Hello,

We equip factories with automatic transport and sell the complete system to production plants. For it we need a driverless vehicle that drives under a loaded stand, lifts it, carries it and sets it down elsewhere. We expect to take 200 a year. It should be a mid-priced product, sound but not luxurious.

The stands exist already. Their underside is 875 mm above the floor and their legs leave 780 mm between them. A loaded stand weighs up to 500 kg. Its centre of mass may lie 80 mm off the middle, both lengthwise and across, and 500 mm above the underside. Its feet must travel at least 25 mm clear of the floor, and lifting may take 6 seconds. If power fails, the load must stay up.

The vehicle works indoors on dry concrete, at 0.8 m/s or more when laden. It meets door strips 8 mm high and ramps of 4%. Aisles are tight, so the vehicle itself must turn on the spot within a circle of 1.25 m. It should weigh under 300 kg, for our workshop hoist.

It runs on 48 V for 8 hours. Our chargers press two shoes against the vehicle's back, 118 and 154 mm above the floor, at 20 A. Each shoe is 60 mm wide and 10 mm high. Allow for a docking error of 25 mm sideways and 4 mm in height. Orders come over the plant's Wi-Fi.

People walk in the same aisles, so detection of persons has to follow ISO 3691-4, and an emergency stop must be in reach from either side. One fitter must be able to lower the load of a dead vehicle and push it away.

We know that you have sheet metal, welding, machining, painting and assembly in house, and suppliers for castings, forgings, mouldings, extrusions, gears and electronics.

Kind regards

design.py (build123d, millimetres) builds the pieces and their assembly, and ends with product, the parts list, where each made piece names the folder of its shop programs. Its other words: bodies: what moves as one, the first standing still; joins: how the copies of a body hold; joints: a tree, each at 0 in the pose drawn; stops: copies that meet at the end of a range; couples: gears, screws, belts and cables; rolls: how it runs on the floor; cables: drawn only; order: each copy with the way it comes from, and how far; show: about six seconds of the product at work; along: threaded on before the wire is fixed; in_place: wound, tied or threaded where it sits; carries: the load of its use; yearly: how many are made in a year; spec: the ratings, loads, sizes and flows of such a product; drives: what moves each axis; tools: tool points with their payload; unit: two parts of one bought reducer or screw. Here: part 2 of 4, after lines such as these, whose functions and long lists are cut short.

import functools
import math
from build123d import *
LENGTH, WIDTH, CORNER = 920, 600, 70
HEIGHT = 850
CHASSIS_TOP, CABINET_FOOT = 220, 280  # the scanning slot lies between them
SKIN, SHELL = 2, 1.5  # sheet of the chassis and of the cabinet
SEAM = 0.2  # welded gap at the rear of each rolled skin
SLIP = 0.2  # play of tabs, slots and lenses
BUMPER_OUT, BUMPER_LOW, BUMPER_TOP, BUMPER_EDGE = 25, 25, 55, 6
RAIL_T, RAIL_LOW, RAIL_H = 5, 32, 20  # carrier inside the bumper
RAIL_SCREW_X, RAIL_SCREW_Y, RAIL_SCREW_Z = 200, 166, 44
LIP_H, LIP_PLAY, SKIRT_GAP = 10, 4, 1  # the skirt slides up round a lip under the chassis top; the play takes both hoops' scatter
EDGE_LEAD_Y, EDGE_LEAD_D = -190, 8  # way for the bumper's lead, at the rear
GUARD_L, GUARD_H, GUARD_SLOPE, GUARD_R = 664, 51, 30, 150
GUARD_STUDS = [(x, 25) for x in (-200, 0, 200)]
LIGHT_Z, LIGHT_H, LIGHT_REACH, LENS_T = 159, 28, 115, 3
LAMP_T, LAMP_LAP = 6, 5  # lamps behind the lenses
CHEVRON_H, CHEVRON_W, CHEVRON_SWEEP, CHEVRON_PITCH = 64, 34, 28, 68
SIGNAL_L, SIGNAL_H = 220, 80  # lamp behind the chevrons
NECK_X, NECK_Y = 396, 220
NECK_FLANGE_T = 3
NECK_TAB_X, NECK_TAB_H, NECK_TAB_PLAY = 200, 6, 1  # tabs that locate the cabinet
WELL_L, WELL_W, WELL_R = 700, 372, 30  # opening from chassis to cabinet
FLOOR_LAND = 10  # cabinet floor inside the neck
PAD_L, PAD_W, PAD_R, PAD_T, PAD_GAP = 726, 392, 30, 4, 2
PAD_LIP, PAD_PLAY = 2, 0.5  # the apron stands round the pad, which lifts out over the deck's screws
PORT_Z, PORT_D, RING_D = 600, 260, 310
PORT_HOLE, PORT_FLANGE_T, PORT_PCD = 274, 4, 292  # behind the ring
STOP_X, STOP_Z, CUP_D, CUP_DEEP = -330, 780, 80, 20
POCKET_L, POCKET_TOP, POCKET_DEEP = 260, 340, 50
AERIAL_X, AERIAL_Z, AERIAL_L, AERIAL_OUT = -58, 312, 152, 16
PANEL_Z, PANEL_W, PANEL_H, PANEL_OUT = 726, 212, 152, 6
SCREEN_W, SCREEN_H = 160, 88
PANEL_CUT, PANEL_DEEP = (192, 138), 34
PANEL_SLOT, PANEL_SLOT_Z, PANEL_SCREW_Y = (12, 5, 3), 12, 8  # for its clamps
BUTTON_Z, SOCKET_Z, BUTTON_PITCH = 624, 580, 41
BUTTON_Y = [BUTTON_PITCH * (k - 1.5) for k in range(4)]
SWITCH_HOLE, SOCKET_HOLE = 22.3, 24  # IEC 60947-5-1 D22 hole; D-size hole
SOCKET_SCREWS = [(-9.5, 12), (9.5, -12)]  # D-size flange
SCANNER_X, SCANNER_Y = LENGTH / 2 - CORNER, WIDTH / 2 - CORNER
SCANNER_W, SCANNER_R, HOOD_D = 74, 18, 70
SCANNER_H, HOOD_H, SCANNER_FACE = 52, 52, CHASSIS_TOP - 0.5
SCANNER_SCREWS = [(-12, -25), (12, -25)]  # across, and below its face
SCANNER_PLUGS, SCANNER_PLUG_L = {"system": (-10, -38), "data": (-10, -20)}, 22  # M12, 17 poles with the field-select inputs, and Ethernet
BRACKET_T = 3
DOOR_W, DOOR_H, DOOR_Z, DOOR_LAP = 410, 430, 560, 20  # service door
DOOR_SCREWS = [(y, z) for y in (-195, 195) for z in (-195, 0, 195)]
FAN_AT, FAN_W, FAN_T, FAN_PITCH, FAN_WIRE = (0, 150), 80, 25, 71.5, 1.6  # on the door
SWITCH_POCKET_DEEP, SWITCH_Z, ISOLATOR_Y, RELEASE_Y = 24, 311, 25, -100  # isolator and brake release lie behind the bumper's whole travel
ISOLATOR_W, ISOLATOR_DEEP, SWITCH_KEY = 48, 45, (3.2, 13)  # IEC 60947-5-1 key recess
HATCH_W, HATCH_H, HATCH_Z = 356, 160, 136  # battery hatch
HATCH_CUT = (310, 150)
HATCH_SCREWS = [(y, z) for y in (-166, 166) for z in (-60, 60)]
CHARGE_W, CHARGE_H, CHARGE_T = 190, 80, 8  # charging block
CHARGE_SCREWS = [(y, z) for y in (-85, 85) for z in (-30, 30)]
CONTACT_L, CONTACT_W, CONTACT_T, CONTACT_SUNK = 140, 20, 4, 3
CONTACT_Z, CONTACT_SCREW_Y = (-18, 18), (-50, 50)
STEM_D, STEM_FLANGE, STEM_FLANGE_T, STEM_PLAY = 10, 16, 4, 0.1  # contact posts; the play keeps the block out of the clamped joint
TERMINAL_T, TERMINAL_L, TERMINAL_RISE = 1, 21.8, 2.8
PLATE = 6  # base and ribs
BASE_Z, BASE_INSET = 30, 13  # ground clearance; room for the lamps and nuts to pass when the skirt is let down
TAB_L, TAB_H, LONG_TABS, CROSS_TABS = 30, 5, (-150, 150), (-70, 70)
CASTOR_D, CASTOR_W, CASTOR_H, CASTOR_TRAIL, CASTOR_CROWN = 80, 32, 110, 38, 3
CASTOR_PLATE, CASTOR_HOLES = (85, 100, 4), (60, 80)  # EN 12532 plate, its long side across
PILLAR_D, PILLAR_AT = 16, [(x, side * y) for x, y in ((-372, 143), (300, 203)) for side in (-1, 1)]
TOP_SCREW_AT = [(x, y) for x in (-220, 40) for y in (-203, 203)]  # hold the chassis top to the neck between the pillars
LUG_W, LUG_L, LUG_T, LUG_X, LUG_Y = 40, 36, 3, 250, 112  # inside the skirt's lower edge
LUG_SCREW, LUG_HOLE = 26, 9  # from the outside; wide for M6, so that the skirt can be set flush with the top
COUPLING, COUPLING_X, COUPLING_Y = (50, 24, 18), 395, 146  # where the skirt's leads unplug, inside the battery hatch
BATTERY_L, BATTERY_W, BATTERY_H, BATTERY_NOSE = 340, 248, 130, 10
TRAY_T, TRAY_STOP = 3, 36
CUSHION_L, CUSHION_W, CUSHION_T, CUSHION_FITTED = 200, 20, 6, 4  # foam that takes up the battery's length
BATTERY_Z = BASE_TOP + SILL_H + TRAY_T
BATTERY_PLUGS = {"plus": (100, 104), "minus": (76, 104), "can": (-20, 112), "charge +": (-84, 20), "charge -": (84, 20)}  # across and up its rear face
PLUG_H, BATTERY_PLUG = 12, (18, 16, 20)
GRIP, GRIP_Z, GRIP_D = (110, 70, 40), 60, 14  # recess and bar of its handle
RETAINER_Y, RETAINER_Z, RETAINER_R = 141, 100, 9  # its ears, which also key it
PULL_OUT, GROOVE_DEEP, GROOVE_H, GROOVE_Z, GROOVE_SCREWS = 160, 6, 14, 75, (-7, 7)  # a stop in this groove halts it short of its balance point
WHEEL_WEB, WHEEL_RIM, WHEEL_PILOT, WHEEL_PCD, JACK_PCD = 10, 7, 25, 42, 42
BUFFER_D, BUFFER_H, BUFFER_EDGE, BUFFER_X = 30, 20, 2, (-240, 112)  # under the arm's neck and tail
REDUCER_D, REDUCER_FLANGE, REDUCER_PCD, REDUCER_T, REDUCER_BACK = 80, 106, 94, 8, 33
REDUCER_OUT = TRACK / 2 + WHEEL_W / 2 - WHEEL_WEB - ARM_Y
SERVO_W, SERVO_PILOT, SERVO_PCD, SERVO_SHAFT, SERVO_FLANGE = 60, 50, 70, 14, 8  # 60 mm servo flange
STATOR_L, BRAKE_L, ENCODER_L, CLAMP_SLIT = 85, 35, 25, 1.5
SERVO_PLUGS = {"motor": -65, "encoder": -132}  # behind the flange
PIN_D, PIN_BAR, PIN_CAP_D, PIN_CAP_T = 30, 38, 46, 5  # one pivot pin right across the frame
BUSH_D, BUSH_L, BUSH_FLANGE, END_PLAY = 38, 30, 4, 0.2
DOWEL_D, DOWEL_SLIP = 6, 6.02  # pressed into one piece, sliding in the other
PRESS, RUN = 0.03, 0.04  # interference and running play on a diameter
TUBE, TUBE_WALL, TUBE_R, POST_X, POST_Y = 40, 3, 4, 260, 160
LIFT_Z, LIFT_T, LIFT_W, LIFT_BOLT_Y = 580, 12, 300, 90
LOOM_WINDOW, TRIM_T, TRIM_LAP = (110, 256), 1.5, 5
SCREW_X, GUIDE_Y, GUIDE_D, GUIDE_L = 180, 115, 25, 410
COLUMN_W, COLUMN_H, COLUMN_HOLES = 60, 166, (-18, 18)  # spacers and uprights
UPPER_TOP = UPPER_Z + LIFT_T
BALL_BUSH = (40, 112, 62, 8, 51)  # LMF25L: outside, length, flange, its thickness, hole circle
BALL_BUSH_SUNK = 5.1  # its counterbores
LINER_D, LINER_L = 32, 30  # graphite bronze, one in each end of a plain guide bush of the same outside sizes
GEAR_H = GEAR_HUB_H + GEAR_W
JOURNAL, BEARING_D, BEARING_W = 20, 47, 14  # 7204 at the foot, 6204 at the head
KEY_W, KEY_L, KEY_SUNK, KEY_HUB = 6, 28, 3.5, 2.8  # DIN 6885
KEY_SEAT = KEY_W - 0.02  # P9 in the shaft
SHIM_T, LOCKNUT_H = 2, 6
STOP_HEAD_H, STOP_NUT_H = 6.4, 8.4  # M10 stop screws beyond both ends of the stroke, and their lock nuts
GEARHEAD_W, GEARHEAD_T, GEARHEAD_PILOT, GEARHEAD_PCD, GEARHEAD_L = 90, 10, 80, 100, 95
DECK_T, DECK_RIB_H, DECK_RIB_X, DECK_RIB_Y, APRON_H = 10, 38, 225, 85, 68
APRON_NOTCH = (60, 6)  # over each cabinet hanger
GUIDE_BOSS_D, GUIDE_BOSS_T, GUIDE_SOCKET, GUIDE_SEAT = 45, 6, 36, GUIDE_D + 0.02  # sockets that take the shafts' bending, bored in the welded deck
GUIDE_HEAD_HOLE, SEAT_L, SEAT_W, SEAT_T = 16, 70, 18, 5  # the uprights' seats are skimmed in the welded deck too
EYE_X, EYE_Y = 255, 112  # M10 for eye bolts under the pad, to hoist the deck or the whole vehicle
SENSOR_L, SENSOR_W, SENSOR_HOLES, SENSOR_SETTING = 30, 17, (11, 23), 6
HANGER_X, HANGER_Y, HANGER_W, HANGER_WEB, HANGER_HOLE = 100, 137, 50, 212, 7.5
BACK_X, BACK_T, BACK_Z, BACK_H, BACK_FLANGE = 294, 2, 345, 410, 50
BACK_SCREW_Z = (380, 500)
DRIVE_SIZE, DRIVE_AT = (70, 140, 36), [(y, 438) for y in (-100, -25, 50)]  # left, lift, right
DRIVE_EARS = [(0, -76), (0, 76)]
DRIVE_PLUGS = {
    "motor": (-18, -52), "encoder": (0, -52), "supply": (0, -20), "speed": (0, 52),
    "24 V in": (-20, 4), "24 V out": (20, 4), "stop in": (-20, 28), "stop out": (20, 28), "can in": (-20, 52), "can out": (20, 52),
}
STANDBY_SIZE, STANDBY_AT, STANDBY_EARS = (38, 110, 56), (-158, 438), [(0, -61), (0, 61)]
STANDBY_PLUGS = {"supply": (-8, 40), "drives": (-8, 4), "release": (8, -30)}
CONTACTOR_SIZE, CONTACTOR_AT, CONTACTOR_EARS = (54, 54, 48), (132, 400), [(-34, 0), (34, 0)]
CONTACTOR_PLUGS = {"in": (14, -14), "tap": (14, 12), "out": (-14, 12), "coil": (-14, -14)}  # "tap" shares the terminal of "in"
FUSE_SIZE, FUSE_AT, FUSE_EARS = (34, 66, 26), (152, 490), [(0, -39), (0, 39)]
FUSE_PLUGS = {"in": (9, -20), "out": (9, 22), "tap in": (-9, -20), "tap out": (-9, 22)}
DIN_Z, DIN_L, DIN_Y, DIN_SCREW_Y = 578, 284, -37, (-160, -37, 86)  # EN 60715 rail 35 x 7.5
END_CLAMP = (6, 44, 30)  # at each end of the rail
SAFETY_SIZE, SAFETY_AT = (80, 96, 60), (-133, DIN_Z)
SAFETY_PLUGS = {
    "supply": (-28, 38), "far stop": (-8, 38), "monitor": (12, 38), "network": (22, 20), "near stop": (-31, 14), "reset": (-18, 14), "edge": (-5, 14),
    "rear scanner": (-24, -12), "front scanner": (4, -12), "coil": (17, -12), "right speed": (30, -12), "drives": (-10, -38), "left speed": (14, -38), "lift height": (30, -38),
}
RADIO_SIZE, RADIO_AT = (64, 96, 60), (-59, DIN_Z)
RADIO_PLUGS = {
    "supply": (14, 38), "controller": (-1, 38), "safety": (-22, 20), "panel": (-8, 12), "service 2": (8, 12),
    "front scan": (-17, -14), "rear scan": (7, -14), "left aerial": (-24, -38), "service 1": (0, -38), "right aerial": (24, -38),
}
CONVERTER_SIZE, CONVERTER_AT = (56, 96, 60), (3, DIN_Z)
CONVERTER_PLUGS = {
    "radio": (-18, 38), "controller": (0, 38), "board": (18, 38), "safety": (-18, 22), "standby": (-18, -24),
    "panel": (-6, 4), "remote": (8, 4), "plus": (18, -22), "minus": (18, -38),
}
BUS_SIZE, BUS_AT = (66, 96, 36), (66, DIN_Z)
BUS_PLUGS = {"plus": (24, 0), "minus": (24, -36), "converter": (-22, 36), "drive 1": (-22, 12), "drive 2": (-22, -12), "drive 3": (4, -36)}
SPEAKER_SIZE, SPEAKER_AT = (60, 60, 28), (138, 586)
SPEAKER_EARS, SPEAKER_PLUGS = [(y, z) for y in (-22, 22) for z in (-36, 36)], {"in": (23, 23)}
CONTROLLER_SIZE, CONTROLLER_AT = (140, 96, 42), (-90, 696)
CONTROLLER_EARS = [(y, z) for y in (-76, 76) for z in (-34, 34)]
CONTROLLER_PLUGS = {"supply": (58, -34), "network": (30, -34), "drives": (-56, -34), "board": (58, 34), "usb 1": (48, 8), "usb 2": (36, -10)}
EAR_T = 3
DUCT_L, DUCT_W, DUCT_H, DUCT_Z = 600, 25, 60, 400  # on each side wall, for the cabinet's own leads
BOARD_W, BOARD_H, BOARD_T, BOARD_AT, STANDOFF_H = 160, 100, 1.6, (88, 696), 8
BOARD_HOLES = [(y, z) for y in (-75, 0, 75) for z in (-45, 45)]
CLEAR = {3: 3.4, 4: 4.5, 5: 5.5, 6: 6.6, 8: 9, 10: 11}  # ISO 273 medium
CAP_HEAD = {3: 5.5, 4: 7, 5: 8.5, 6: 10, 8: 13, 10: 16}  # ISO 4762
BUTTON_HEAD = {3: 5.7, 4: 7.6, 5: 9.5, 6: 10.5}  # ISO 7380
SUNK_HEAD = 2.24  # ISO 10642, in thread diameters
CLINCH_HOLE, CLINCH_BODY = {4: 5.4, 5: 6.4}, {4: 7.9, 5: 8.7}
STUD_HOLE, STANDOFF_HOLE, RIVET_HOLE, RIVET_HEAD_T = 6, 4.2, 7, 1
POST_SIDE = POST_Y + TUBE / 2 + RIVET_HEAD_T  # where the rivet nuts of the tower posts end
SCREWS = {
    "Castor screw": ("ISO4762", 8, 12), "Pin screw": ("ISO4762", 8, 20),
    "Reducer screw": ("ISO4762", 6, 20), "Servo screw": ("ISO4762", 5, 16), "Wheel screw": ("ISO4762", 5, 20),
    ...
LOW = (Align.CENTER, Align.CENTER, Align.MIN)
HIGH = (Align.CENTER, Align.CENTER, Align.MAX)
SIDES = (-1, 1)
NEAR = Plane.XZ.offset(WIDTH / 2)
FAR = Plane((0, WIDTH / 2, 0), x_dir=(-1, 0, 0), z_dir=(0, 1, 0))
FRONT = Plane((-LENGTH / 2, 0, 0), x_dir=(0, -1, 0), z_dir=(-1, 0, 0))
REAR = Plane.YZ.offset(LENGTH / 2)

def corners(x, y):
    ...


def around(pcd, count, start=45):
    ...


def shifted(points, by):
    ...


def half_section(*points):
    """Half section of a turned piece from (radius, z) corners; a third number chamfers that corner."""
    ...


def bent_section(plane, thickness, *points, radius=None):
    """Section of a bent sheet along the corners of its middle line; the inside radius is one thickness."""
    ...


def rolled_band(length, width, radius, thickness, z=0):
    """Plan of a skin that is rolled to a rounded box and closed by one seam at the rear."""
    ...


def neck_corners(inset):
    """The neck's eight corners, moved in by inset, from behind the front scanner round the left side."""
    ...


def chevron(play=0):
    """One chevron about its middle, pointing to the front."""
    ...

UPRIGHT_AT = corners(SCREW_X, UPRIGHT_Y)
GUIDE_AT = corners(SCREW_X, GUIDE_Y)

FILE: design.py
# ================================================================ deck
DECK_SCREW_AT = [(x + u, y) for x, y in UPRIGHT_AT for u in COLUMN_HOLES]


def make_deck_plate():
    with BuildPart() as deck:
        with BuildSketch():
            RectangleRounded(PAD_L - 2 * SKIN, PAD_W - 2 * SKIN, PAD_R - SKIN)
            with Locations(*GUIDE_AT):
                Circle(GUIDE_HEAD_HOLE / 2, mode=Mode.SUBTRACT)
            with Locations(*corners(EYE_X, EYE_Y)):
                Circle(10 / 2, mode=Mode.SUBTRACT)  # M10
        extrude(amount=DECK_T)
        with Locations(*[(x, y, DECK_T) for x, y in DECK_SCREW_AT]):
            CounterSinkHole(CLEAR[8] / 2, SUNK_HEAD * 8 / 2, counter_sink_angle=90)
    return deck.part


def make_upright_seat():
    """From the face that is welded under the deck."""
    with BuildPart() as seat:
        with BuildSketch():
            SlotOverall(SEAT_L, SEAT_W)
            with Locations(*[(x, 0) for x in COLUMN_HOLES]):
                Circle(CLEAR[8] / 2, mode=Mode.SUBTRACT)
        extrude(amount=SEAT_T)
    return seat.part


def make_guide_boss():
    """Socket for a guide shaft, from the deck's underside."""
    r, bore, mouth = GUIDE_BOSS_D / 2, GUIDE_SEAT / 2, -GUIDE_BOSS_T - GUIDE_SOCKET
    with BuildPart() as boss:
        revolve(half_section((CLEAR[8] / 2, 0), (CLEAR[8] / 2, -GUIDE_BOSS_T), (bore, -GUIDE_BOSS_T), (bore, mouth, 1), (r, mouth, 1), (r, 0)), Axis.Z)
    return boss.part


def deck_rib(length, crossing, slot_z):
    """A rib that hangs from y = 0, with halving slots from its edge at slot_z."""
    with BuildPart() as rib:
        with BuildSketch():
            Rectangle(length - 2 * SKIN - SLIP, DECK_RIB_H, align=(Align.CENTER, Align.MAX))
            with Locations((-crossing, slot_z), (crossing, slot_z)):
                Rectangle(PLATE + SLIP, DECK_RIB_H + SLIP, mode=Mode.SUBTRACT)
        extrude(amount=PLATE / 2, both=True)
    return rib.part


def make_deck_long_rib():
    return deck_rib(PAD_L, DECK_RIB_X, 0)


def make_deck_cross_rib():
    return deck_rib(PAD_W, DECK_RIB_Y, -DECK_RIB_H)


def make_deck_apron():
    """From the deck's top. It closes the gap that opens under the raised deck, and its upper edge keeps the pad in place."""
    with BuildPart() as apron:
        extrude(rolled_band(PAD_L, PAD_W, PAD_R, SKIN, -APRON_H), APRON_H + PAD_LIP)
        with Locations((-HANGER_X, 0, -APRON_H), (HANGER_X, 0, -APRON_H)):
            Box(APRON_NOTCH[0], PAD_W, APRON_NOTCH[1], align=LOW, mode=Mode.SUBTRACT)
    return apron.part


def make_deck_pad():
    with BuildPart() as pad:
        with BuildSketch():
            RectangleRounded(PAD_L, PAD_W, PAD_R)
            offset(amount=-SKIN - PAD_PLAY)
        extrude(amount=PAD_T)
    return pad.part


# ================================================================ chassis cover
SKIRT_Z = BASE_Z - LUG_T
CHEVRON_X = (-CHEVRON_PITCH, 0, CHEVRON_PITCH)
HATCH_CUT_Z = BATTERY_Z - 0.5 + HATCH_CUT[1] / 2
CONTACT_AT = [(y, z) for z in CONTACT_Z for y in CONTACT_SCREW_Y]


def make_chassis_skirt():
    """From the floor under the vehicle's middle. With its two couplings unplugged and the vehicle hoisted by the deck, it drops off, bumper and all."""
    with BuildPart() as skirt:
        extrude(rolled_band(LENGTH, WIDTH, CORNER, SKIN, SKIRT_Z), CHASSIS_TOP - SKIN - SKIRT_GAP - SKIRT_Z)
        for faces, half in (((NEAR, FAR), LENGTH / 2), ((FRONT, REAR), WIDTH / 2)):
            with BuildSketch(*faces):  # windows of the corner lights
                with Locations((-half, LIGHT_Z), (half, LIGHT_Z)):
                    SlotOverall(2 * LIGHT_REACH, LIGHT_H)
            extrude(amount=-CORNER, mode=Mode.SUBTRACT)
        with BuildSketch(Plane.XZ):
            with Locations(*[(x, LIGHT_Z) for x in CHEVRON_X]):
                add(chevron())
            with Locations(*shifted(GUARD_STUDS, (0, BUMPER_TOP))):
                Circle(STUD_HOLE / 2)
            with Locations((-RAIL_SCREW_X, RAIL_SCREW_Z), (RAIL_SCREW_X, RAIL_SCREW_Z)):
                Circle(CLINCH_HOLE[5] / 2)
        extrude(amount=WIDTH, both=True, mode=Mode.SUBTRACT)
        with BuildSketch(Plane.YZ):
            with Locations((-RAIL_SCREW_Y, RAIL_SCREW_Z), (RAIL_SCREW_Y, RAIL_SCREW_Z)):
                Circle(CLINCH_HOLE[5] / 2)
        extrude(amount=LENGTH, both=True, mode=Mode.SUBTRACT)
        with BuildSketch(REAR):
            with Locations((0, HATCH_CUT_Z)):
                RectangleRounded(*HATCH_CUT, 4)
            with Locations(*shifted(HATCH_SCREWS, (0, HATCH_Z))):
                Circle(CLINCH_HOLE[5] / 2)
            with Locations((EDGE_LEAD_Y, RAIL_SCREW_Z)):
                Circle(EDGE_LEAD_D / 2)
        extrude(amount=-SKIN, mode=Mode.SUBTRACT)
    return skirt.part


def make_skirt_lug():
    """About its screw; it is welded to the skirt at +y."""
    with BuildPart() as lug:
        with BuildSketch() as plan:
            with Locations((0, LUG_SCREW - SKIN)):
                Rectangle(LUG_W, LUG_L, align=(Align.CENTER, Align.MAX))
            fillet(plan.vertices().group_by(Axis.Y)[0], 8)
            Circle(LUG_HOLE / 2, mode=Mode.SUBTRACT)
        extrude(amount=LUG_T)
    return lug.part


def make_chassis_lip():
    """Stiffens the chassis top and backs the skirt's upper edge."""
    inset = SKIN + LIP_PLAY
    with BuildPart() as lip:
        extrude(rolled_band(LENGTH - 2 * inset, WIDTH - 2 * inset, CORNER - inset, SKIN), -LIP_H)
    return lip.part


def make_chassis_top():
    with BuildPart() as top:
        with BuildSketch():
            RectangleRounded(LENGTH, WIDTH, CORNER)
            RectangleRounded(WELL_L, WELL_W, WELL_R, mode=Mode.SUBTRACT)
            with Locations((-SCANNER_X, -SCANNER_Y), (SCANNER_X, SCANNER_Y)):
                RectangleRounded(SCANNER_W + 2, SCANNER_W + 2, SCANNER_R + 1, mode=Mode.SUBTRACT)
            with Locations(*PILLAR_AT):
                Circle(CLEAR[6] / 2, mode=Mode.SUBTRACT)
            with Locations(*TOP_SCREW_AT):
                Circle(CLINCH_HOLE[5] / 2, mode=Mode.SUBTRACT)
        extrude(amount=SKIN)
    return top.part


def make_neck_wall():
    """Half of the neck; the two halves meet behind the scanners."""
    path = [Vector(p) for p in neck_corners(SKIN / 2)]
    start = (path[7] + path[0]) / 2 + (path[0] - path[7]).normalized() * SEAM / 2
    end = (path[3] + path[4]) / 2 + (path[3] - path[4]).normalized() * SEAM / 2
    height = CABINET_FOOT - CHASSIS_TOP - NECK_FLANGE_T
    with BuildPart() as wall:
        extrude(bent_section(Plane.XY, SKIN, start, *path[:4], end), height, dir=(0, 0, 1))
        for face, along in ((Plane.XZ.offset(NECK_Y), (-NECK_TAB_X, NECK_TAB_X)), (Plane.YZ.offset(NECK_X), (0,))):
            with BuildSketch(face):
                with Locations(*[(u, height) for u in along]):
                    Trapezoid(TAB_L, NECK_TAB_H, 70, align=(Align.CENTER, Align.MIN))
            extrude(amount=-SKIN)
    return wall.part


def make_neck_flange():
    with BuildPart() as flange:
        with BuildSketch() as plan:
            Polygon(*neck_corners(0), align=None)
            fillet(plan.vertices(), 2 * SKIN)
            RectangleRounded(WELL_L, WELL_W, WELL_R, mode=Mode.SUBTRACT)
            with Locations(*PILLAR_AT):
                Circle(CLEAR[6] / 2, mode=Mode.SUBTRACT)
            with Locations(*TOP_SCREW_AT):
                Circle(CLEAR[5] / 2, mode=Mode.SUBTRACT)
        extrude(amount=NECK_FLANGE_T)
    return flange.part


def make_side_guard():
    run = GUARD_H / math.tan(math.radians(GUARD_SLOPE))
    with BuildPart() as guard:
        with BuildSketch() as face:
            Polygon((-GUARD_L / 2, 0), (GUARD_L / 2, 0), (GUARD_L / 2 - run, GUARD_H), (run - GUARD_L / 2, GUARD_H), align=None)
            fillet(face.vertices().group_by(Axis.Y)[-1], GUARD_R)
            fillet(face.vertices().group_by(Axis.Y)[0], 0.5)
        extrude(amount=SKIN)
    return guard.part


def make_bumper_rail():
    """The rear half; the front one is the same piece."""
    x, y = (LENGTH + RAIL_T) / 2, (WIDTH + RAIL_T) / 2
    with BuildPart() as rail:
        extrude(bent_section(Plane.XY.offset(RAIL_LOW), RAIL_T, (1, -y), (x, -y), (x, y), (1, y), radius=CORNER), RAIL_H, dir=(0, 0, 1))
        for face, along in ((NEAR, [RAIL_SCREW_X]), (FAR, [-RAIL_SCREW_X]), (REAR, [-RAIL_SCREW_Y, RAIL_SCREW_Y])):
            with Locations(face.offset(RAIL_T)):
                with Locations(*[(u, RAIL_SCREW_Z) for u in along]):
                    CounterSinkHole(CLEAR[5] / 2, SUNK_HEAD * 5 / 2, RAIL_T, 90)
        with Locations(REAR.offset(RAIL_T).location * Pos(EDGE_LEAD_Y, RAIL_SCREW_Z)):
            Hole(EDGE_LEAD_D / 2, RAIL_T)
    return rail.part


def corner_strip(inside, thickness, leg, height):
    """A strip round the corner in +x, +y, about the corner's centre."""
    mid = inside + thickness / 2
    with BuildPart() as strip:
        extrude(bent_section(Plane.XY, thickness, (mid, -leg), (mid, mid), (-leg, mid), radius=inside), height / 2, both=True)
    return strip.part


def make_corner_lens():
    leg, height = LIGHT_REACH - CORNER - SLIP, LIGHT_H - 2 * SLIP
    with BuildPart() as lens:
        add(corner_strip(CORNER - SKIN, LENS_T, leg - height / 2, height))
        for face, along in ((Plane.YZ.offset(CORNER - SKIN), height / 2 - leg), (Plane((0, CORNER - SKIN, 0), (-1, 0, 0), (0, 1, 0)), leg - height / 2)):
            with BuildSketch(face):
                with Locations((along, 0)):
                    Circle(height / 2)
            extrude(amount=LENS_T)
    return lens.part


def make_chevron_lens():
    with BuildPart() as lens:
        extrude(chevron(SLIP), SKIN)
    return lens.part


def make_battery_hatch():
    with BuildPart() as hatch:
        with BuildSketch():
            RectangleRounded(HATCH_W, HATCH_H, 8)
            RectangleRounded(CONTACT_L, CHARGE_H - 16, 5, mode=Mode.SUBTRACT)  # clear of the live nuts
            with Locations(*HATCH_SCREWS):
                Circle(CLEAR[5] / 2, mode=Mode.SUBTRACT)
            with Locations(*CHARGE_SCREWS):
                Circle(CLEAR[4] / 2, mode=Mode.SUBTRACT)
        extrude(amount=SKIN)
    return hatch.part


def make_charging_block():
    with BuildPart() as block:
        with BuildSketch():
            RectangleRounded(CHARGE_W, CHARGE_H, 6)
            with Locations(*CHARGE_SCREWS):
                Circle(4 / 2, mode=Mode.SUBTRACT)  # M4
            with Locations(*CONTACT_AT):
                Circle((STEM_D + SLIP) / 2, mode=Mode.SUBTRACT)
        extrude(amount=CHARGE_T)
        with BuildSketch(Plane.XY.offset(CHARGE_T)):
            with Locations(*[(0, z) for z in CONTACT_Z]):
                RectangleRounded(CONTACT_L + 2 * SLIP, CONTACT_W + 2 * SLIP, 7 + SLIP)
        extrude(amount=-CONTACT_SUNK, mode=Mode.SUBTRACT)
    return block.part


def make_charging_contact():
    with BuildPart() as contact:
        with BuildSketch():
            RectangleRounded(CONTACT_L, CONTACT_W, 7)
        extrude(amount=CONTACT_T)
        with Locations(*[(y, 0, CONTACT_T) for y in CONTACT_SCREW_Y]):
            CounterSinkHole(CLEAR[5] / 2, SUNK_HEAD * 5 / 2, counter_sink_angle=90)
    return contact.part


def make_contact_post():
    """From the face that the lug lies on. Contact, post, lug and spring washer are clamped metal to metal; the block only lies between contact and flange."""
    bore, top = CLEAR[5] / 2, STEM_FLANGE_T + STEM_PLAY + CHARGE_T - CONTACT_SUNK
    with BuildPart() as post:
        revolve(half_section((bore, 0), (STEM_FLANGE / 2, 0, 0.5), (STEM_FLANGE / 2, STEM_FLANGE_T), (STEM_D / 2, STEM_FLANGE_T), (STEM_D / 2, top, 0.3), (bore, top)), Axis.Z)
    return post.part


# ================================================================ cabinet
SHELL_Z = CABINET_FOOT + SKIN


def make_cabinet_shell():
    """From the floor under the vehicle's middle."""
    with BuildPart() as shell:
        extrude(rolled_band(LENGTH, WIDTH, CORNER, SHELL, SHELL_Z), HEIGHT - SKIN - SHELL_Z)
        with BuildSketch(NEAR, FAR):  # the far side repeats the near one
            with Locations((0, PORT_Z)):
                Circle(PORT_HOLE / 2)
                with Locations(*around(PORT_PCD, 4)):
                    Circle(CLINCH_HOLE[5] / 2)
            with Locations((STOP_X, STOP_Z)):
                Circle(CUP_D / 2)
            with Locations((0, SHELL_Z)):
                RectangleRounded(POCKET_L, 2 * (POCKET_TOP - SHELL_Z), 1)
        extrude(amount=-SHELL, mode=Mode.SUBTRACT)
        with BuildSketch(FRONT):
            with Locations((0, PANEL_Z)):
                RectangleRounded(*PANEL_CUT, 2)
            with Locations(*[(y, BUTTON_Z) for y in BUTTON_Y]):
                Circle(SWITCH_HOLE / 2)
            with Locations(*[(y, SOCKET_Z) for y in BUTTON_Y]):
                Circle(SOCKET_HOLE / 2)
                with Locations(*SOCKET_SCREWS):
                    Circle(CLEAR[3] / 2)
        extrude(amount=-SHELL, mode=Mode.SUBTRACT)
        with BuildSketch(REAR):
            with Locations((0, DOOR_Z)):
                RectangleRounded(DOOR_W - 2 * DOOR_LAP, DOOR_H - 2 * DOOR_LAP, 10)
                with Locations(*DOOR_SCREWS):
                    Circle(CLINCH_HOLE[5] / 2)
            with Locations((0, SHELL_Z)):
                RectangleRounded(POCKET_L, 2 * (POCKET_TOP - SHELL_Z), 1)
        extrude(amount=-SHELL, mode=Mode.SUBTRACT)
    return shell.part


def make_cabinet_rim():
    with BuildPart() as rim:
        with BuildSketch():
            RectangleRounded(LENGTH, WIDTH, CORNER)
            RectangleRounded(PAD_L + 2 * PAD_GAP, PAD_W + 2 * PAD_GAP, PAD_R + PAD_GAP, mode=Mode.SUBTRACT)
        extrude(amount=SKIN)
    return rim.part


def make_cabinet_floor():
    with BuildPart() as floor:
        with BuildSketch():
            RectangleRounded(LENGTH, WIDTH, CORNER)
            Polygon(*neck_corners(FLOOR_LAND), align=None, mode=Mode.SUBTRACT)
            with Locations(*corners(NECK_TAB_X, NECK_Y - SKIN / 2)):  # the cabinet stands on the neck, over its tabs
                Rectangle(TAB_L + 2 * NECK_TAB_PLAY, SKIN + 2 * NECK_TAB_PLAY, mode=Mode.SUBTRACT)
            with Locations(*[(side * (NECK_X - SKIN / 2), 0) for side in SIDES]):
                Rectangle(SKIN + 2 * NECK_TAB_PLAY, TAB_L + 2 * NECK_TAB_PLAY, mode=Mode.SUBTRACT)
        extrude(amount=SKIN)
    return floor.part


def make_cabinet_hanger():
    """Steadies the cabinet's top, and yields to 1 mm of height. From its screw on the upper lift plate; the flange at +y is welded under the rim."""
    web, top = HANGER_WEB - HANGER_Y, HEIGHT - SKIN - UPPER_TOP - BRACKET_T / 2
    with BuildPart() as hanger:
        extrude(bent_section(Plane.YZ, BRACKET_T, (-12, BRACKET_T / 2), (web, BRACKET_T / 2), (web, top), (web + 35, top)), HANGER_W / 2, both=True)
        Hole(HANGER_HOLE / 2)  # oversize for M6, to centre the rim on the deck
    return hanger.part


def make_stop_cup_wall():
    with BuildPart() as wall:
        with BuildSketch():
            Circle(CUP_D / 2 + SHELL)
            Circle(CUP_D / 2, mode=Mode.SUBTRACT)
        extrude(amount=CUP_DEEP - SHELL)
    return wall.part


def make_stop_cup_floor():
    with BuildPart() as floor:
        with BuildSketch():
            Circle(CUP_D / 2 + SHELL)
            Circle(SWITCH_HOLE / 2, mode=Mode.SUBTRACT)
        extrude(amount=SKIN)
    return floor.part


def wall_pocket(deep):
    """From the foot of its back wall's face; roof and ends are folded toward +z."""
    x, top, reach, mid = (POCKET_L + SHELL) / 2, POCKET_TOP - SHELL_Z, deep - SHELL, -SHELL / 2
    with BuildPart() as pocket:
        extrude(bent_section(Plane.XZ, SHELL, (-x, reach), (-x, mid), (x, mid), (x, reach)), top - 2 * SHELL, dir=(0, 1, 0))
        extrude(bent_section(Plane.YZ, SHELL, (0, mid), (top - mid, mid), (top - mid, reach)), POCKET_L / 2 - 2 * SHELL, both=True)
        with Locations((0, top, 2 * SHELL)):  # roof and ends widen past the bends, to close the corners for welding
            Box(POCKET_L, SHELL, reach - 2 * SHELL, align=(Align.CENTER, Align.MIN, Align.MIN))
        with Locations((-x, 0, 2 * SHELL), (x, 0, 2 * SHELL)):
            Box(SHELL, top - SLIP, reach - 2 * SHELL, align=(Align.CENTER, Align.MIN, Align.MIN))
    return pocket.part


def make_aerial_pocket():
    with BuildPart() as pocket:
        add(wall_pocket(POCKET_DEEP))
        with Locations((AERIAL_X, AERIAL_Z - SHELL_Z)):
            Hole(CLEAR[6] / 2)  # SMA bulkhead
    return pocket.part


def make_switch_pocket():
    """At the rear, for the isolator and the brake release."""
    with BuildPart() as pocket:
        add(wall_pocket(SWITCH_POCKET_DEEP))
        with BuildSketch():
            with Locations((ISOLATOR_Y, SWITCH_Z - SHELL_Z), (RELEASE_Y, SWITCH_Z - SHELL_Z)):
                Circle(SWITCH_HOLE / 2)
                Rectangle(*SWITCH_KEY, align=(Align.CENTER, Align.MIN))
        extrude(amount=-SHELL, mode=Mode.SUBTRACT)
    return pocket.part


def make_port_ring():
    with BuildPart() as ring:
        with BuildSketch():
            Circle(RING_D / 2)
            Circle(PORT_D / 2, mode=Mode.SUBTRACT)
        extrude(amount=SKIN)
    return ring.part


def make_service_ring():
    """The right side's ring: four screws take it off with its pane, to grease the lift and reach its switches and motor."""
    with BuildPart() as ring:
        add(make_port_ring())
        with Locations(*around(PORT_PCD, 4)):
            Hole(CLEAR[5] / 2)
    return ring.part


def make_port_pane():
    """From the ring's back, where its flange is bonded; its boss comes flush with the ring."""
    with BuildPart() as pane:
        Cylinder(PORT_HOLE / 2 - 1, PORT_FLANGE_T, align=HIGH)
        Cylinder(PORT_D / 2 - 0.5, SKIN, align=LOW)
    return pane.part


def make_service_door():
    with BuildPart() as door:
        with BuildSketch():
            RectangleRounded(DOOR_W, DOOR_H, 12)
            with Locations(*DOOR_SCREWS):
                Circle(CLEAR[5] / 2, mode=Mode.SUBTRACT)
            with Locations((0, -150)):
                with GridLocations(70, 10, 4, 5):
                    SlotOverall(60, 5, mode=Mode.SUBTRACT)  # air inlet
            with Locations(FAN_AT):
                with GridLocations(FAN_PITCH, FAN_PITCH, 2, 2):
                    Circle(CLEAR[4] / 2, mode=Mode.SUBTRACT)
            with Locations(FAN_AT, (SPEAKER_AT[0], SPEAKER_AT[1] - DOOR_Z)):
                for z in range(-32, 33, 8):
                    with Locations((0, z)):
                        SlotOverall(2 * round(math.sqrt(37**2 - z**2)), 5, mode=Mode.SUBTRACT)  # round grilles
        extrude(amount=SHELL)
    return door.part


# ================================================================ backplate and board
UNIT_SCREW_AT = [p for at in DRIVE_AT for p in shifted(DRIVE_EARS, at)] + shifted(CONTACTOR_EARS, CONTACTOR_AT) + shifted(FUSE_EARS, FUSE_AT) \
    + shifted(SPEAKER_EARS, SPEAKER_AT) + shifted(CONTROLLER_EARS, CONTROLLER_AT) + shifted(STANDBY_EARS, STANDBY_AT)
DIN_SCREW_AT = [(y, DIN_Z) for y in DIN_SCREW_Y]


def make_backplate():
    """Its face is z = 0, with y as the height above the floor; the flanges hug the rear posts."""
    x = POST_SIDE + BACK_T / 2
    with BuildPart() as plate:
        extrude(bent_section(Plane.XZ.offset(-BACK_Z), BACK_T, (-x, -BACK_FLANGE), (-x, -BACK_T / 2), (x, -BACK_T / 2), (x, -BACK_FLANGE)), BACK_H, dir=(0, 1, 0))
        with BuildSketch():
            with Locations(*UNIT_SCREW_AT, *DIN_SCREW_AT):
                Circle(CLINCH_HOLE[4] / 2)
            with Locations(*shifted(BOARD_HOLES, BOARD_AT)):
                Circle(STANDOFF_HOLE / 2)
        extrude(amount=-BACK_T, mode=Mode.SUBTRACT)
        with Locations(*[Location((0, z, POST_X - BACK_X), (0, 90, 0)) for z in BACK_SCREW_Z]):
            Hole(CLEAR[5] / 2)
    return plate.part


def make_io_board():
    with BuildPart() as board:
        with BuildSketch():
            RectangleRounded(BOARD_W, BOARD_H, 3)
            with Locations(*BOARD_HOLES):
                Circle(3.2 / 2, mode=Mode.SUBTRACT)
        extrude(amount=BOARD_T)
    return board.part


# ================================================================ standard parts
@functools.cache
def make_screw(use):
    """Hexagon, socket cap, button or countersunk screw for that use, hanging from the face that bears."""
    standard, d, length = SCREWS[use]
    with BuildPart() as screw:
        Cylinder(d / 2, length, align=HIGH)
        if standard == "ISO4017":
            with BuildSketch():
                RegularPolygon(CAP_HEAD[d] / 2, 6, major_radius=False)
            extrude(amount=STOP_HEAD_H)
            return screw.part
        if standard == "ISO4762":
            top, key, deep = d, 0.8 * d, 0.55 * d
            Cylinder(CAP_HEAD[d] / 2, top, align=LOW)
            chamfer(screw.edges().group_by(Axis.Z)[-1], 0.1 * d)
        elif standard == "ISO7380":
            top, key, deep = 0.55 * d, 0.6 * d, 0.35 * d
            Cylinder(BUTTON_HEAD[d] / 2, top, align=LOW)
            fillet(screw.edges().group_by(Axis.Z)[-1], 0.47 * d)
        else:
            top, key, deep = 0, 0.6 * d, 0.4 * d
            Cone(d / 2, SUNK_HEAD * d / 2, (SUNK_HEAD - 1) * d / 2, align=HIGH)
        with BuildSketch(Plane.XY.offset(top)):
            RegularPolygon(key / 2, 6, major_radius=False)
        extrude(amount=-deep, mode=Mode.SUBTRACT)
    return screw.part


def ring(bore, outside, height):
    """Washers, shims, sleeves and bearing rings, standing on z = 0."""
    with BuildPart() as part:
        with BuildSketch():
            Circle(outside / 2)
            Circle(bore / 2, mode=Mode.SUBTRACT)
        extrude(amount=height)
    return part.part


def make_nut(d, flats, height, flange=0):
    with BuildPart() as nut:
        with BuildSketch():
            RegularPolygon(flats / 2, 6, major_radius=False)
        extrude(amount=height)
        if flange:
            Cylinder(flange / 2, 0.8, align=LOW)
        Hole(d / 2)
    return nut.part


def make_clinch_nut(d):
    with BuildPart() as nut:
        Cylinder(CLINCH_BODY[d] / 2, 2, align=LOW)
        Cylinder(CLINCH_HOLE[d] / 2, 0.9, align=HIGH)
        Hole(d / 2)
    return nut.part


def make_rivet_nut():
    """M5, its head on z = 0; without the collar that its neck folds to behind the wall."""
    with BuildPart() as nut:
        revolve(half_section((2.8, RIVET_HEAD_T), (5, RIVET_HEAD_T), (5, 0), (RIVET_HOLE / 2, 0), (RIVET_HOLE / 2, -12, 0.4), (5 / 2, -12), (5 / 2, -6.5), (2.8, -6.5)), Axis.Z)
    return nut.part


def make_ring_terminal():
    """The wire leaves along +x; barrel and sleeve are drawn as one."""
    with BuildPart() as terminal:
        with BuildSketch():
            Circle(9.5 / 2)
            Rectangle(10, 4.8, align=(Align.MIN, Align.CENTER))
            Circle(5.3 / 2, mode=Mode.SUBTRACT)
        extrude(amount=TERMINAL_T)
        with BuildSketch(Plane.YZ.offset(TERMINAL_L)):
            with Locations((0, TERMINAL_RISE)):
                Circle(6.7 / 2)
        extrude(amount=-13.5)
    return terminal.part


def make_grommet():
    """Lines the way of the bumper's lead through skirt and rail; its flange lies under z = 0."""
    with BuildPart() as grommet:
        Cylinder(EDGE_LEAD_D / 2, SKIN + RAIL_T, align=LOW)
        Cylinder(EDGE_LEAD_D / 2 + 2, 1.5, align=HIGH)
        Hole(4.4 / 2)
    return grommet.part

def make_edge_trim():
    """U section round the cable tray's window, from the tray's underside."""
    grown = lambda by: (LOOM_WINDOW[0] + 2 * by, LOOM_WINDOW[1] + 2 * by, 10 + by)
    with BuildPart() as trim:
        with BuildSketch(Plane.XY.offset(-TRIM_T)):
            RectangleRounded(*grown(TRIM_LAP))
            RectangleRounded(*grown(-TRIM_T), mode=Mode.SUBTRACT)
        extrude(amount=SHELL + 2 * TRIM_T)
        with BuildSketch():
            RectangleRounded(*grown(2 * TRIM_LAP))
            RectangleRounded(*grown(0), mode=Mode.SUBTRACT)
        extrude(amount=SHELL, mode=Mode.SUBTRACT)
    return trim.part


def make_battery_cushion():
    """At its free thickness; the battery squeezes it by a third."""
    with BuildPart() as cushion:
        Box(CUSHION_L, CUSHION_W, CUSHION_T, align=LOW)
    return cushion.part


def make_weld_stud():
    with BuildPart() as stud:
        Cylinder(5.5 / 2, 1, align=LOW)
        Cylinder(4 / 2, 12, align=LOW)
    return stud.part


def make_dowel(length):
    with BuildPart() as dowel:
        Cylinder(DOWEL_D / 2, length, align=LOW)
        chamfer(dowel.edges().filter_by(GeomType.CIRCLE), 0.6)
    return dowel.part


def make_key():
    with BuildPart() as key:
        with BuildSketch():
            SlotOverall(KEY_L, KEY_W)
        extrude(amount=KEY_W)
    return key.part


def make_shaft_circlip(groove, thickness, lug, width, hole, lug_width, gap):
    """DIN 471, sprung into its groove."""
    inner, across = groove / 2, (gap + lug_width) / 2
    with BuildPart() as clip:
        with BuildSketch() as flat:
            with Locations((0, 0.2 * width)):
                Circle(inner + 0.8 * width)
            with Locations((-across, -0.6 * inner), (across, -0.6 * inner)):
                Rectangle(lug_width, inner + lug, align=(Align.CENTER, Align.MAX))
            Circle(inner + lug, mode=Mode.INTERSECT)
            Circle(inner, mode=Mode.SUBTRACT)
            Rectangle(gap, inner + 2 * lug, align=(Align.CENTER, Align.MAX), mode=Mode.SUBTRACT)
            fillet(flat.vertices(), 0.15 * width)
            down = math.sqrt((inner + lug - hole) ** 2 - across**2)
            with Locations((-across, -down), (across, -down)):
                Circle(hole / 2, mode=Mode.SUBTRACT)  # for the pliers
        extrude(amount=thickness)
    return clip.part


def make_bore_circlip(groove, thickness, lug, width, hole, gap):
    """DIN 472, sprung into its groove."""
    outer = groove / 2
    reach, across = outer - lug + hole, gap / 2 + hole
    turn = math.asin(across / reach)
    with BuildPart() as clip:
        with BuildSketch() as flat:
            Circle(outer + width)
            with Locations((0, -0.2 * width)):
                Circle(outer - 0.8 * width, mode=Mode.SUBTRACT)
            with Locations(Rot(0, 0, math.degrees(turn)) * Pos(-gap / 4, -outer)):
                Rectangle(2 * hole + gap / 2, 2 * lug)
            mirror(about=Plane.YZ)
            Circle(outer, mode=Mode.INTERSECT)
            Rectangle(gap, 2 * outer, align=(Align.CENTER, Align.MAX), mode=Mode.SUBTRACT)
            fillet(flat.vertices(), 0.2 * width)
            with Locations(*[(side * across, -reach * math.cos(turn)) for side in SIDES]):
                Circle(hole / 2, mode=Mode.SUBTRACT)  # for the pliers
        extrude(amount=thickness)
    return clip.part


def make_locknut():
    """KM4; its narrow face bears at z = 0."""
    with BuildPart() as nut:
        revolve(half_section((JOURNAL / 2, 0), (13, 0), (16, -1.7), (16, -LOCKNUT_H), (JOURNAL / 2, -LOCKNUT_H)), Axis.Z)
        with PolarLocations(16, 4):
            Box(4, 4, LOCKNUT_H, align=HIGH, mode=Mode.SUBTRACT)
    return nut.part


def make_pivot_bush():
    with BuildPart() as bush:
        Cylinder((BUSH_D + PRESS) / 2, BUSH_L - BUSH_FLANGE, align=HIGH)  # r7
        Cylinder(BUSH_D / 2 + BUSH_FLANGE, BUSH_FLANGE, align=LOW)
        Hole(PIN_D / 2)
    return bush.part


def flanged_sleeve():
    """What ball bush and guide bush share. Its flange lies under z = 0 and seats there."""
    outside, length, flange, thick, pcd = BALL_BUSH
    with BuildPart() as sleeve:
        with Locations((0, 0, -thick)):
            Cylinder(outside / 2, length, align=LOW)
            chamfer(sleeve.edges().filter_by(GeomType.CIRCLE), 0.8)
            Cylinder(flange / 2, thick, align=LOW)
            with Locations(Rot(180, 0, 0)):
                with PolarLocations(pcd / 2, 4, 45):
                    CounterBoreHole(CLEAR[5] / 2, 9 / 2, BALL_BUSH_SUNK, thick)
        Hole((GUIDE_D + RUN) / 2)
    return sleeve.part


def make_ball_bush():
    with BuildPart() as bush:
        add(flanged_sleeve())
        ends = bush.faces().sort_by(Axis.Z)
        with BuildSketch(ends[0], ends[-1]):
            Circle(17)
        extrude(amount=-1.2, mode=Mode.SUBTRACT)  # the end seals lie inside the sleeve
    return bush.part


def make_guide_bush():
    """Plain bush of the upper plate, where the tilt of a load that stands off centre comes in."""
    _, length, _, thick, _ = BALL_BUSH
    with BuildPart() as bush:
        add(flanged_sleeve())
        with Locations((0, 0, LINER_L - thick)):
            Cylinder(LINER_D / 2, length - 2 * LINER_L, align=LOW, mode=Mode.SUBTRACT)  # grease room between the liners
    return bush.part


def make_buffer():
    with BuildPart() as buffer:
        Cylinder(BUFFER_D / 2, BUFFER_H, align=LOW)
        fillet(buffer.edges().group_by(Axis.Z)[-1], BUFFER_EDGE)
        Cylinder(8 / 2, 10, align=HIGH)
    return buffer.part


def make_cable_duct():
    """From its back on the wall; without its slots and lid seam."""
    with BuildPart() as duct:
        with BuildSketch(Plane.YZ):
            with Locations((0, -DUCT_W / 2)):
                Rectangle(DUCT_H, DUCT_W)
            offset(amount=-1.5, kind=Kind.INTERSECTION, mode=Mode.SUBTRACT)
        extrude(amount=DUCT_L / 2, both=True)
    return duct.part


def make_skirt_coupling():
    """Keyed plug and socket, mated, along x; the socket is screwed down."""
    with BuildPart() as coupling:
        Box(*COUPLING, align=LOW)
        fillet(coupling.edges().filter_by(Axis.X), 3)
        with Locations((COUPLING[0] / 4, 0, COUPLING[2])):
            Box(16, 8, 3, align=LOW)  # latch
        Hole(CLEAR[4] / 2)
    return coupling.part


# ================================================================ motors, reducers, castors
def servo_frame(top, length, bore):
    """A length of the servo's square frame, its corners cut back for the flange screws."""
    with BuildPart() as frame:
        with BuildSketch(Plane.XY.offset(top)):
            RectangleRounded(SERVO_W, SERVO_W, 4)
            with Locations(*corners(SERVO_W / 2, SERVO_W / 2)):
                RectangleRounded(21, 21, 5, mode=Mode.SUBTRACT)
            Circle(bore / 2, mode=Mode.SUBTRACT)
        extrude(amount=-length)
    return frame.part


def make_servo_stator():
    """Its flange seats on z = 0 and its plugs are at +y."""
    with BuildPart() as stator:
        with BuildSketch():
            RectangleRounded(SERVO_W, SERVO_W, 4)
            with Locations(*around(SERVO_PCD, 4)):
                Circle(CLEAR[5] / 2, mode=Mode.SUBTRACT)
        extrude(amount=-SERVO_FLANGE)
        Cylinder(SERVO_PILOT / 2, 3, align=LOW)
        add(servo_frame(-SERVO_FLANGE, STATOR_L - SERVO_FLANGE, 31))
        Hole(SERVO_SHAFT / 2 + 0.03)
        with Locations((0, SERVO_W / 2, SERVO_PLUGS["motor"])):
            Box(18, PLUG_H, 20, align=(Align.CENTER, Align.MIN, Align.CENTER))  # windings and brake
    return stator.part


def make_servo_brake():
    return servo_frame(-STATOR_L, BRAKE_L, SERVO_SHAFT + 0.06)


def make_servo_encoder():
    top = -STATOR_L - BRAKE_L
    with BuildPart() as cap:
        add(servo_frame(top, ENCODER_L - 3, 40))
        add(servo_frame(top - ENCODER_L + 3, 3, 2))
        with Locations((0, SERVO_W / 2, SERVO_PLUGS["encoder"])):
            Box(14, PLUG_H, 14, align=(Align.CENTER, Align.MIN, Align.CENTER))
    return cap.part


def make_servo_rotor():
    r, back = SERVO_SHAFT / 2, -STATOR_L - BRAKE_L
    with BuildPart() as rotor:
        revolve(half_section((0, 30), (r, 30, 0.5), (r, -14), (15, -14), (15, 6 - STATOR_L), (r, 6 - STATOR_L),  # magnets
                             (r, back - 6), (17, back - 6), (17, back - 8), (0, back - 8)), Axis.Z)  # code disc
    return rotor.part


CLAMP_SCREW = Location((10.5, 3, 14), (-90, 0, 0))  # in a reducer's clamp hub, from the motor's flange


def motor_adapter(face, length):
    """The square end of a reducer that takes a 60 mm servo at z = face."""
    with BuildPart() as adapter:
        with BuildSketch(Plane.XY.offset(face)):
            RectangleRounded(SERVO_W, SERVO_W, 4)
            Circle(32 / 2, mode=Mode.SUBTRACT)
        extrude(amount=length)
        with Locations((0, 0, face)):
            Cylinder(SERVO_PILOT / 2 + 0.02, 4, align=LOW, mode=Mode.SUBTRACT)
            with Locations(*around(SERVO_PCD, 4)):
                Cylinder(5 / 2, 12, align=LOW, mode=Mode.SUBTRACT)
            with Locations(CLAMP_SCREW):
                Cylinder(9 / 2, SERVO_W, align=LOW, mode=Mode.SUBTRACT)  # way to the clamp screw
    return adapter.part


def make_reducer_sun():
    """Slit clamp hub and sun shaft, from the motor's flange."""
    with BuildPart() as sun:
        revolve(half_section((SERVO_SHAFT / 2, 6), (15.9, 6), (15.9, 36), (7, 36), (7, 60), (0, 60), (0, 31), (SERVO_SHAFT / 2, 31)), Axis.Z)
        with Locations((0, 0, 22)):
            Box(SERVO_W, CLAMP_SLIT, 22, align=(Align.MIN, Align.CENTER, Align.MAX), mode=Mode.SUBTRACT)
            Box(SERVO_W, SERVO_W, 1, align=(Align.MIN, Align.CENTER, Align.MAX), mode=Mode.SUBTRACT)
        with Locations(CLAMP_SCREW):
            Cylinder(7.4 / 2, SERVO_W, align=LOW, mode=Mode.SUBTRACT)
            Cylinder(CLEAR[4] / 2, CLAMP_SCREW.position.Y, align=HIGH, mode=Mode.SUBTRACT)
            Cylinder(4 / 2, SERVO_W, align=HIGH, mode=Mode.SUBTRACT)
    return sun.part


def make_wheel_reducer_case():
    """Its flange seats on z = 0; the ring gear and output bearings lie in the nose, inside the wheel."""
    with BuildPart() as case:
        revolve(half_section((16, -REDUCER_T), (REDUCER_FLANGE / 2, -REDUCER_T), (REDUCER_FLANGE / 2, 0), (REDUCER_D / 2, 0),
                             (REDUCER_D / 2, REDUCER_OUT - 5, 1), (30.05, REDUCER_OUT - 5), (30.05, 8), (16, 8)), Axis.Z)
        with Locations(*around(REDUCER_PCD, 8, 22.5)):
            Cylinder(CLEAR[6] / 2, REDUCER_T, align=HIGH, mode=Mode.SUBTRACT)
        add(motor_adapter(-REDUCER_BACK, REDUCER_BACK - REDUCER_T))
    return case.part


def make_wheel_reducer_output():
    with BuildPart() as output:
        revolve(half_section((0, 28), (8, 28), (8, 9), (30, 9), (30, REDUCER_OUT - 4.5), (33, REDUCER_OUT - 4.5), (33, REDUCER_OUT),
                             (WHEEL_PILOT / 2, REDUCER_OUT), (WHEEL_PILOT / 2, REDUCER_OUT + 6, 0.5), (0, REDUCER_OUT + 6)), Axis.Z)
        with Locations(*[(x, y, REDUCER_OUT) for x, y in around(WHEEL_PCD, 8, 22.5)]):
            Cylinder(5 / 2, 13, align=HIGH, mode=Mode.SUBTRACT)
    return output.part


def make_gearhead_case():
    """Its flange seats on z = 0, under the lower lift plate."""
    with BuildPart() as case:
        with BuildSketch():
            RectangleRounded(GEARHEAD_W, GEARHEAD_W, 8)
            with Locations(*around(GEARHEAD_PCD, 4)):
                Circle(CLEAR[6] / 2, mode=Mode.SUBTRACT)
        extrude(amount=-GEARHEAD_T)
        Cylinder(GEARHEAD_PILOT / 2, 6, align=LOW)
        Cylinder(40, GEARHEAD_L - 25, align=HIGH)
        Hole(32 / 2)
        with Locations((0, 0, -GEARHEAD_T)):
            Cylinder(30.05, 44, align=HIGH, mode=Mode.SUBTRACT)
        add(motor_adapter(-GEARHEAD_L, 25))
    return case.part


def make_gearhead_output():
    top = LIFT_T + GEAR_H - 1
    with BuildPart() as output:
        revolve(half_section((0, -34), (8, -34), (8, -53), (30, -53), (30, -GEARHEAD_T - 0.2), (15.95, -GEARHEAD_T - 0.2), (15.95, LIFT_T),
                             (JOURNAL / 2, LIFT_T), (JOURNAL / 2, top, 0.5), (0, top)), Axis.Z)
        with Locations((0, 0, top)):
            Hole(6 / 2, 16)
        with BuildSketch(Plane.YZ.offset(JOURNAL / 2 - KEY_SUNK)):
            with Locations((0, LIFT_T + GEAR_H / 2)):
                SlotOverall(KEY_L, KEY_SEAT, rotation=90)
        extrude(amount=KEY_W, mode=Mode.SUBTRACT)
    return output.part


CASTOR_AXLE = Location((CASTOR_TRAIL, 0, CASTOR_D / 2 - CASTOR_H), (90, 0, 0))


def make_castor_plate():
    length, width, thick = CASTOR_PLATE
    with BuildPart() as plate:
        with BuildSketch():
            RectangleRounded(length, width, 8)
            with GridLocations(*CASTOR_HOLES, 2, 2):
                Circle(CLEAR[8] / 2, mode=Mode.SUBTRACT)
        extrude(amount=-thick)
        revolve(half_section((0, -thick), (26, -thick), (32, -10), (7, -10), (7, -22.2), (11, -22.2), (9, -26), (0, -26)), Axis.Z)  # upper race and king pin
    return plate.part


def make_castor_fork():
    """The wheel trails at +x."""
    inside = CASTOR_W + 4
    with BuildPart() as fork:
        with BuildSketch(Plane.XZ):
            Polygon((-26, -17), (26, -17), (CASTOR_TRAIL + 12, CASTOR_AXLE.position.Z - 12), (CASTOR_TRAIL - 14, CASTOR_AXLE.position.Z - 12), align=None)
        extrude(amount=inside / 2 + 4, both=True)
        with Locations((0, 0, -22)):
            Box(2 * CASTOR_D, inside, CASTOR_H, align=HIGH, mode=Mode.SUBTRACT)
        with Locations((0, 0, -10.1)):
            Cylinder(34, 7, align=HIGH)  # lower race
        Hole(7.1)
        with Locations(CASTOR_AXLE):
            Cylinder(6, inside + 16)
    return fork.part


def make_castor_wheel():
    """The tread is crowned, so that it swivels on a spot."""
    r, half, plane = CASTOR_D / 2, CASTOR_W / 2, Plane.XY.offset(CASTOR_AXLE.position.Z)
    with BuildPart() as wheel:
        with BuildSketch(plane):
            with BuildLine():
                edge = CASTOR_TRAIL + r - CASTOR_CROWN
                Polyline((edge, -half), (CASTOR_TRAIL, -half), (CASTOR_TRAIL, half), (edge, half))
                ThreePointArc((edge, half), (CASTOR_TRAIL + r, 0), (edge, -half))
            make_face()
        revolve(axis=Axis(CASTOR_AXLE.position, (0, 1, 0)))
        with Locations(CASTOR_AXLE):
            Cylinder(12, CASTOR_W + 3.6)
            Hole(6.05)
    return wheel.part


# ================================================================ electric units: each seats on z = 0, with its keyed plugs drawn on top
def rail_seat():
    """What a foot for the 35 x 7.5 rail leaves free, seen along the rail."""
    with BuildSketch(Plane.YZ) as seat:
        Rectangle(27.4, 2 * 7.5)
        with Locations((0, 7)):
            Rectangle(35, 1)
    return seat.sketch


def housed_unit(size, plugs, ears=(), fins=0):
    """A cased unit with ears for M4 screws; without ears it has a foot for the 35 x 7.5 rail, which runs along x."""
    width, height, depth = size
    with BuildPart() as unit:
        with BuildSketch():
            RectangleRounded(width, height, 3)
        extrude(amount=depth)
        chamfer(unit.edges().group_by(Axis.Z)[-1], 1.5)
        if fins:
            with Locations((-width / 2, 0, depth / 2), (width / 2, 0, depth / 2)):
                with GridLocations(0, height / (fins + 1), 1, fins):
                    Box(6, 4, depth, mode=Mode.SUBTRACT)
        with Locations(*[(x, y, depth - 2) for x, y in plugs.values()]):
            Box(10, 12, PLUG_H + 2, align=LOW)
        if ears:
            with BuildSketch():
                with Locations(*ears):
                    RectangleRounded(18, 18, 4)
                    Circle(CLEAR[4] / 2, mode=Mode.SUBTRACT)
            extrude(amount=EAR_T)
        else:
            extrude(rail_seat(), width, both=True, mode=Mode.SUBTRACT)
    return unit.part


def make_servo_drive():
    return housed_unit(DRIVE_SIZE, DRIVE_PLUGS, DRIVE_EARS, fins=11)


def make_contactor():
    return housed_unit(CONTACTOR_SIZE, CONTACTOR_PLUGS, CONTACTOR_EARS)


def make_fuse_holder():
    return housed_unit(FUSE_SIZE, FUSE_PLUGS, FUSE_EARS)


def make_standby_supply():
    return housed_unit(STANDBY_SIZE, STANDBY_PLUGS, STANDBY_EARS)


def make_safety_controller():
    return housed_unit(SAFETY_SIZE, SAFETY_PLUGS)


def make_radio():
    return housed_unit(RADIO_SIZE, RADIO_PLUGS)


def make_converter():
    return housed_unit(CONVERTER_SIZE, CONVERTER_PLUGS, fins=7)


def make_bus_block():
    return housed_unit(BUS_SIZE, BUS_PLUGS)


def make_controller():
    return housed_unit(CONTROLLER_SIZE, CONTROLLER_PLUGS, CONTROLLER_EARS)


def make_speaker():
    with BuildPart() as speaker:
        add(housed_unit(SPEAKER_SIZE, SPEAKER_PLUGS, SPEAKER_EARS))
        with Locations((0, 0, SPEAKER_SIZE[2])):
            Cone(8, 23, 8, align=HIGH, mode=Mode.SUBTRACT)
    return speaker.part


def make_end_clamp():
    with BuildPart() as clamp:
        Box(*END_CLAMP, align=LOW)
        chamfer(clamp.edges().filter_by(Axis.X).group_by(Axis.Z)[-1], 8)
        extrude(rail_seat(), END_CLAMP[0], both=True, mode=Mode.SUBTRACT)
    return clamp.part


def make_din_rail():
    """EN 60715, 35 x 7.5."""
    with BuildPart() as rail:
        with BuildSketch(Plane.YZ):
            Polygon((-13.5, 0), (13.5, 0), (13.5, 6.5), (17.5, 6.5), (17.5, 7.5), (12.5, 7.5), (12.5, 1), (-12.5, 1), (-12.5, 7.5), (-17.5, 7.5), (-17.5, 6.5), (-13.5, 6.5), align=None)
        extrude(amount=DIN_L / 2, both=True)
        with Locations(*[(y - DIN_Y, 0) for y in DIN_SCREW_Y]):
            Hole(CLEAR[4] / 2)
    return rail.part


def make_battery():
    """From its rear lower edge. Plugs, handle and ears are on the rear face, just inside the hatch; the nose is chamfered to find the bay."""
    with BuildPart() as battery:
        Box(BATTERY_L, BATTERY_W, BATTERY_H, align=(Align.MAX, Align.CENTER, Align.MIN))
        chamfer(battery.edges().filter_by(Axis.Z).group_by(Axis.X)[0], BATTERY_NOSE)
        chamfer(battery.edges().filter_by(Axis.Y).group_by(Axis.X)[0], BATTERY_NOSE / 2)
        with Locations((0, -BATTERY_W / 2, GROOVE_Z - BATTERY_Z)):
            Box(PULL_OUT, 2 * GROOVE_DEEP, GROOVE_H, align=(Align.MAX, Align.CENTER, Align.CENTER), mode=Mode.SUBTRACT)
        with Locations(Plane.YZ):
            with Locations((0, GRIP_Z)):
                Box(*GRIP, align=HIGH, mode=Mode.SUBTRACT)
            with Locations(Location((0, GRIP_Z, -GRIP_D / 2), (0, 90, 0))):
                Cylinder(GRIP_D / 2, GRIP[0])
            with Locations(*BATTERY_PLUGS.values()):
                Box(*BATTERY_PLUG, align=LOW)
        with BuildSketch(Plane.YZ):
            with Locations(*[(side * (RETAINER_Y - 2 * RETAINER_R), RETAINER_Z - BATTERY_Z) for side in SIDES]):
                SlotCenterToCenter(4 * RETAINER_R, 2 * RETAINER_R)
            with Locations(*[(side * RETAINER_Y, RETAINER_Z - BATTERY_Z) for side in SIDES]):
                Circle(CLEAR[6] / 2, mode=Mode.SUBTRACT)
        extrude(amount=TRAY_T)
    return battery.part


def make_scanner_base():
    """Below its face; the bracket holds its +x side and its plugs point to +y."""
    with BuildPart() as base:
        with BuildSketch():
            RectangleRounded(SCANNER_W, SCANNER_W, SCANNER_R)
        extrude(amount=-SCANNER_H)
        with BuildSketch(Plane.YZ.offset(SCANNER_W / 2)):
            with Locations(*SCANNER_SCREWS):
                Circle(4 / 2)
        extrude(amount=-9, mode=Mode.SUBTRACT)
        with BuildSketch(Plane.XZ.offset(-SCANNER_W / 2)):
            with Locations(*SCANNER_PLUGS.values()):
                Circle(7)
        extrude(amount=-SCANNER_PLUG_L)
    return base.part


def make_scanner_hood():
    with BuildPart() as hood:
        Cone(HOOD_D / 2, HOOD_D / 2 - 4, HOOD_H, align=LOW)
        fillet(hood.edges().group_by(Axis.Z)[-1], 3)
    return hood.part


def make_limit_switch():
    """From its sensing face."""
    with BuildPart() as switch:
        Box(SENSOR_L, SENSOR_W, SENSOR_W, align=(Align.MIN, Align.CENTER, Align.CENTER))
        with Locations(*[Location((x, 0, 0), (90, 0, 0)) for x in SENSOR_HOLES]):
            Hole(3.2 / 2)
    return switch.part


def make_safety_edge():
    """Hollow rubber profile with a channel for the rail, from the floor under the vehicle's middle."""
    grown = lambda by: (LENGTH + 2 * by, WIDTH + 2 * by, CORNER + by)
    with BuildPart() as edge:
        with BuildSketch(Plane.XY.offset(BUMPER_LOW)):
            RectangleRounded(*grown(BUMPER_OUT))
        extrude(amount=BUMPER_TOP - BUMPER_LOW)
        fillet(edge.edges().filter_by(Plane.XY), BUMPER_EDGE)
        with BuildSketch():
            RectangleRounded(*grown(0))
        extrude(amount=BUMPER_TOP, mode=Mode.SUBTRACT)
        with BuildSketch(Plane.XY.offset(RAIL_LOW)):
            RectangleRounded(*grown(RAIL_T))
        extrude(amount=RAIL_H, mode=Mode.SUBTRACT)
        with BuildSketch(Plane.XY.offset(BUMPER_LOW + BUMPER_EDGE)):  # the switching chamber
            RectangleRounded(*grown(BUMPER_OUT - 4))
            RectangleRounded(*grown(RAIL_T + 4), mode=Mode.SUBTRACT)
        extrude(amount=BUMPER_TOP - BUMPER_LOW - 2 * BUMPER_EDGE, mode=Mode.SUBTRACT)
        with Locations((LENGTH / 2, 0, 0)):
            Box(3 * BUMPER_OUT, 1, BUMPER_TOP, align=LOW, mode=Mode.SUBTRACT)
    return edge.part


def make_corner_lamp():
    return corner_strip(CORNER - SKIN - LAMP_T, LAMP_T, LIGHT_REACH - CORNER + LAMP_LAP, LIGHT_H + 2 * LAMP_LAP)


def make_signal_lamp():
    with BuildPart() as lamp:
        with BuildSketch():
            RectangleRounded(SIGNAL_L, SIGNAL_H, 4)
        extrude(amount=-LAMP_T)
    return lamp.part


PANEL_CLAMPS = [Rot(0, 0, turn) * Pos(x, PANEL_CUT[1] / 2 - 0.5, -SHELL) for turn in (0, 180) for x in (-60, 60)]


def make_touch_panel():
    with BuildPart() as panel:
        with BuildSketch():
            RectangleRounded(PANEL_W, PANEL_H, 7)
        extrude(amount=PANEL_OUT)
        fillet(panel.edges().group_by(Axis.Z)[-1], 4)
        with Locations((0, 0, PANEL_OUT)):
            Box(SCREEN_W, SCREEN_H, 2, align=HIGH, mode=Mode.SUBTRACT)
        with BuildSketch():
            RectangleRounded(PANEL_CUT[0] - 1, PANEL_CUT[1] - 1, 3)
        extrude(amount=-PANEL_DEEP)
        with Locations(*[clamp * Pos(0, 0, -PANEL_SLOT_Z) for clamp in PANEL_CLAMPS]):
            Box(*PANEL_SLOT, align=(Align.CENTER, Align.MAX, Align.CENTER), mode=Mode.SUBTRACT)
    return panel.part


def make_touch_screen():
    with BuildPart() as screen:
        Box(SCREEN_W, SCREEN_H, 1.2, align=LOW)
    return screen.part
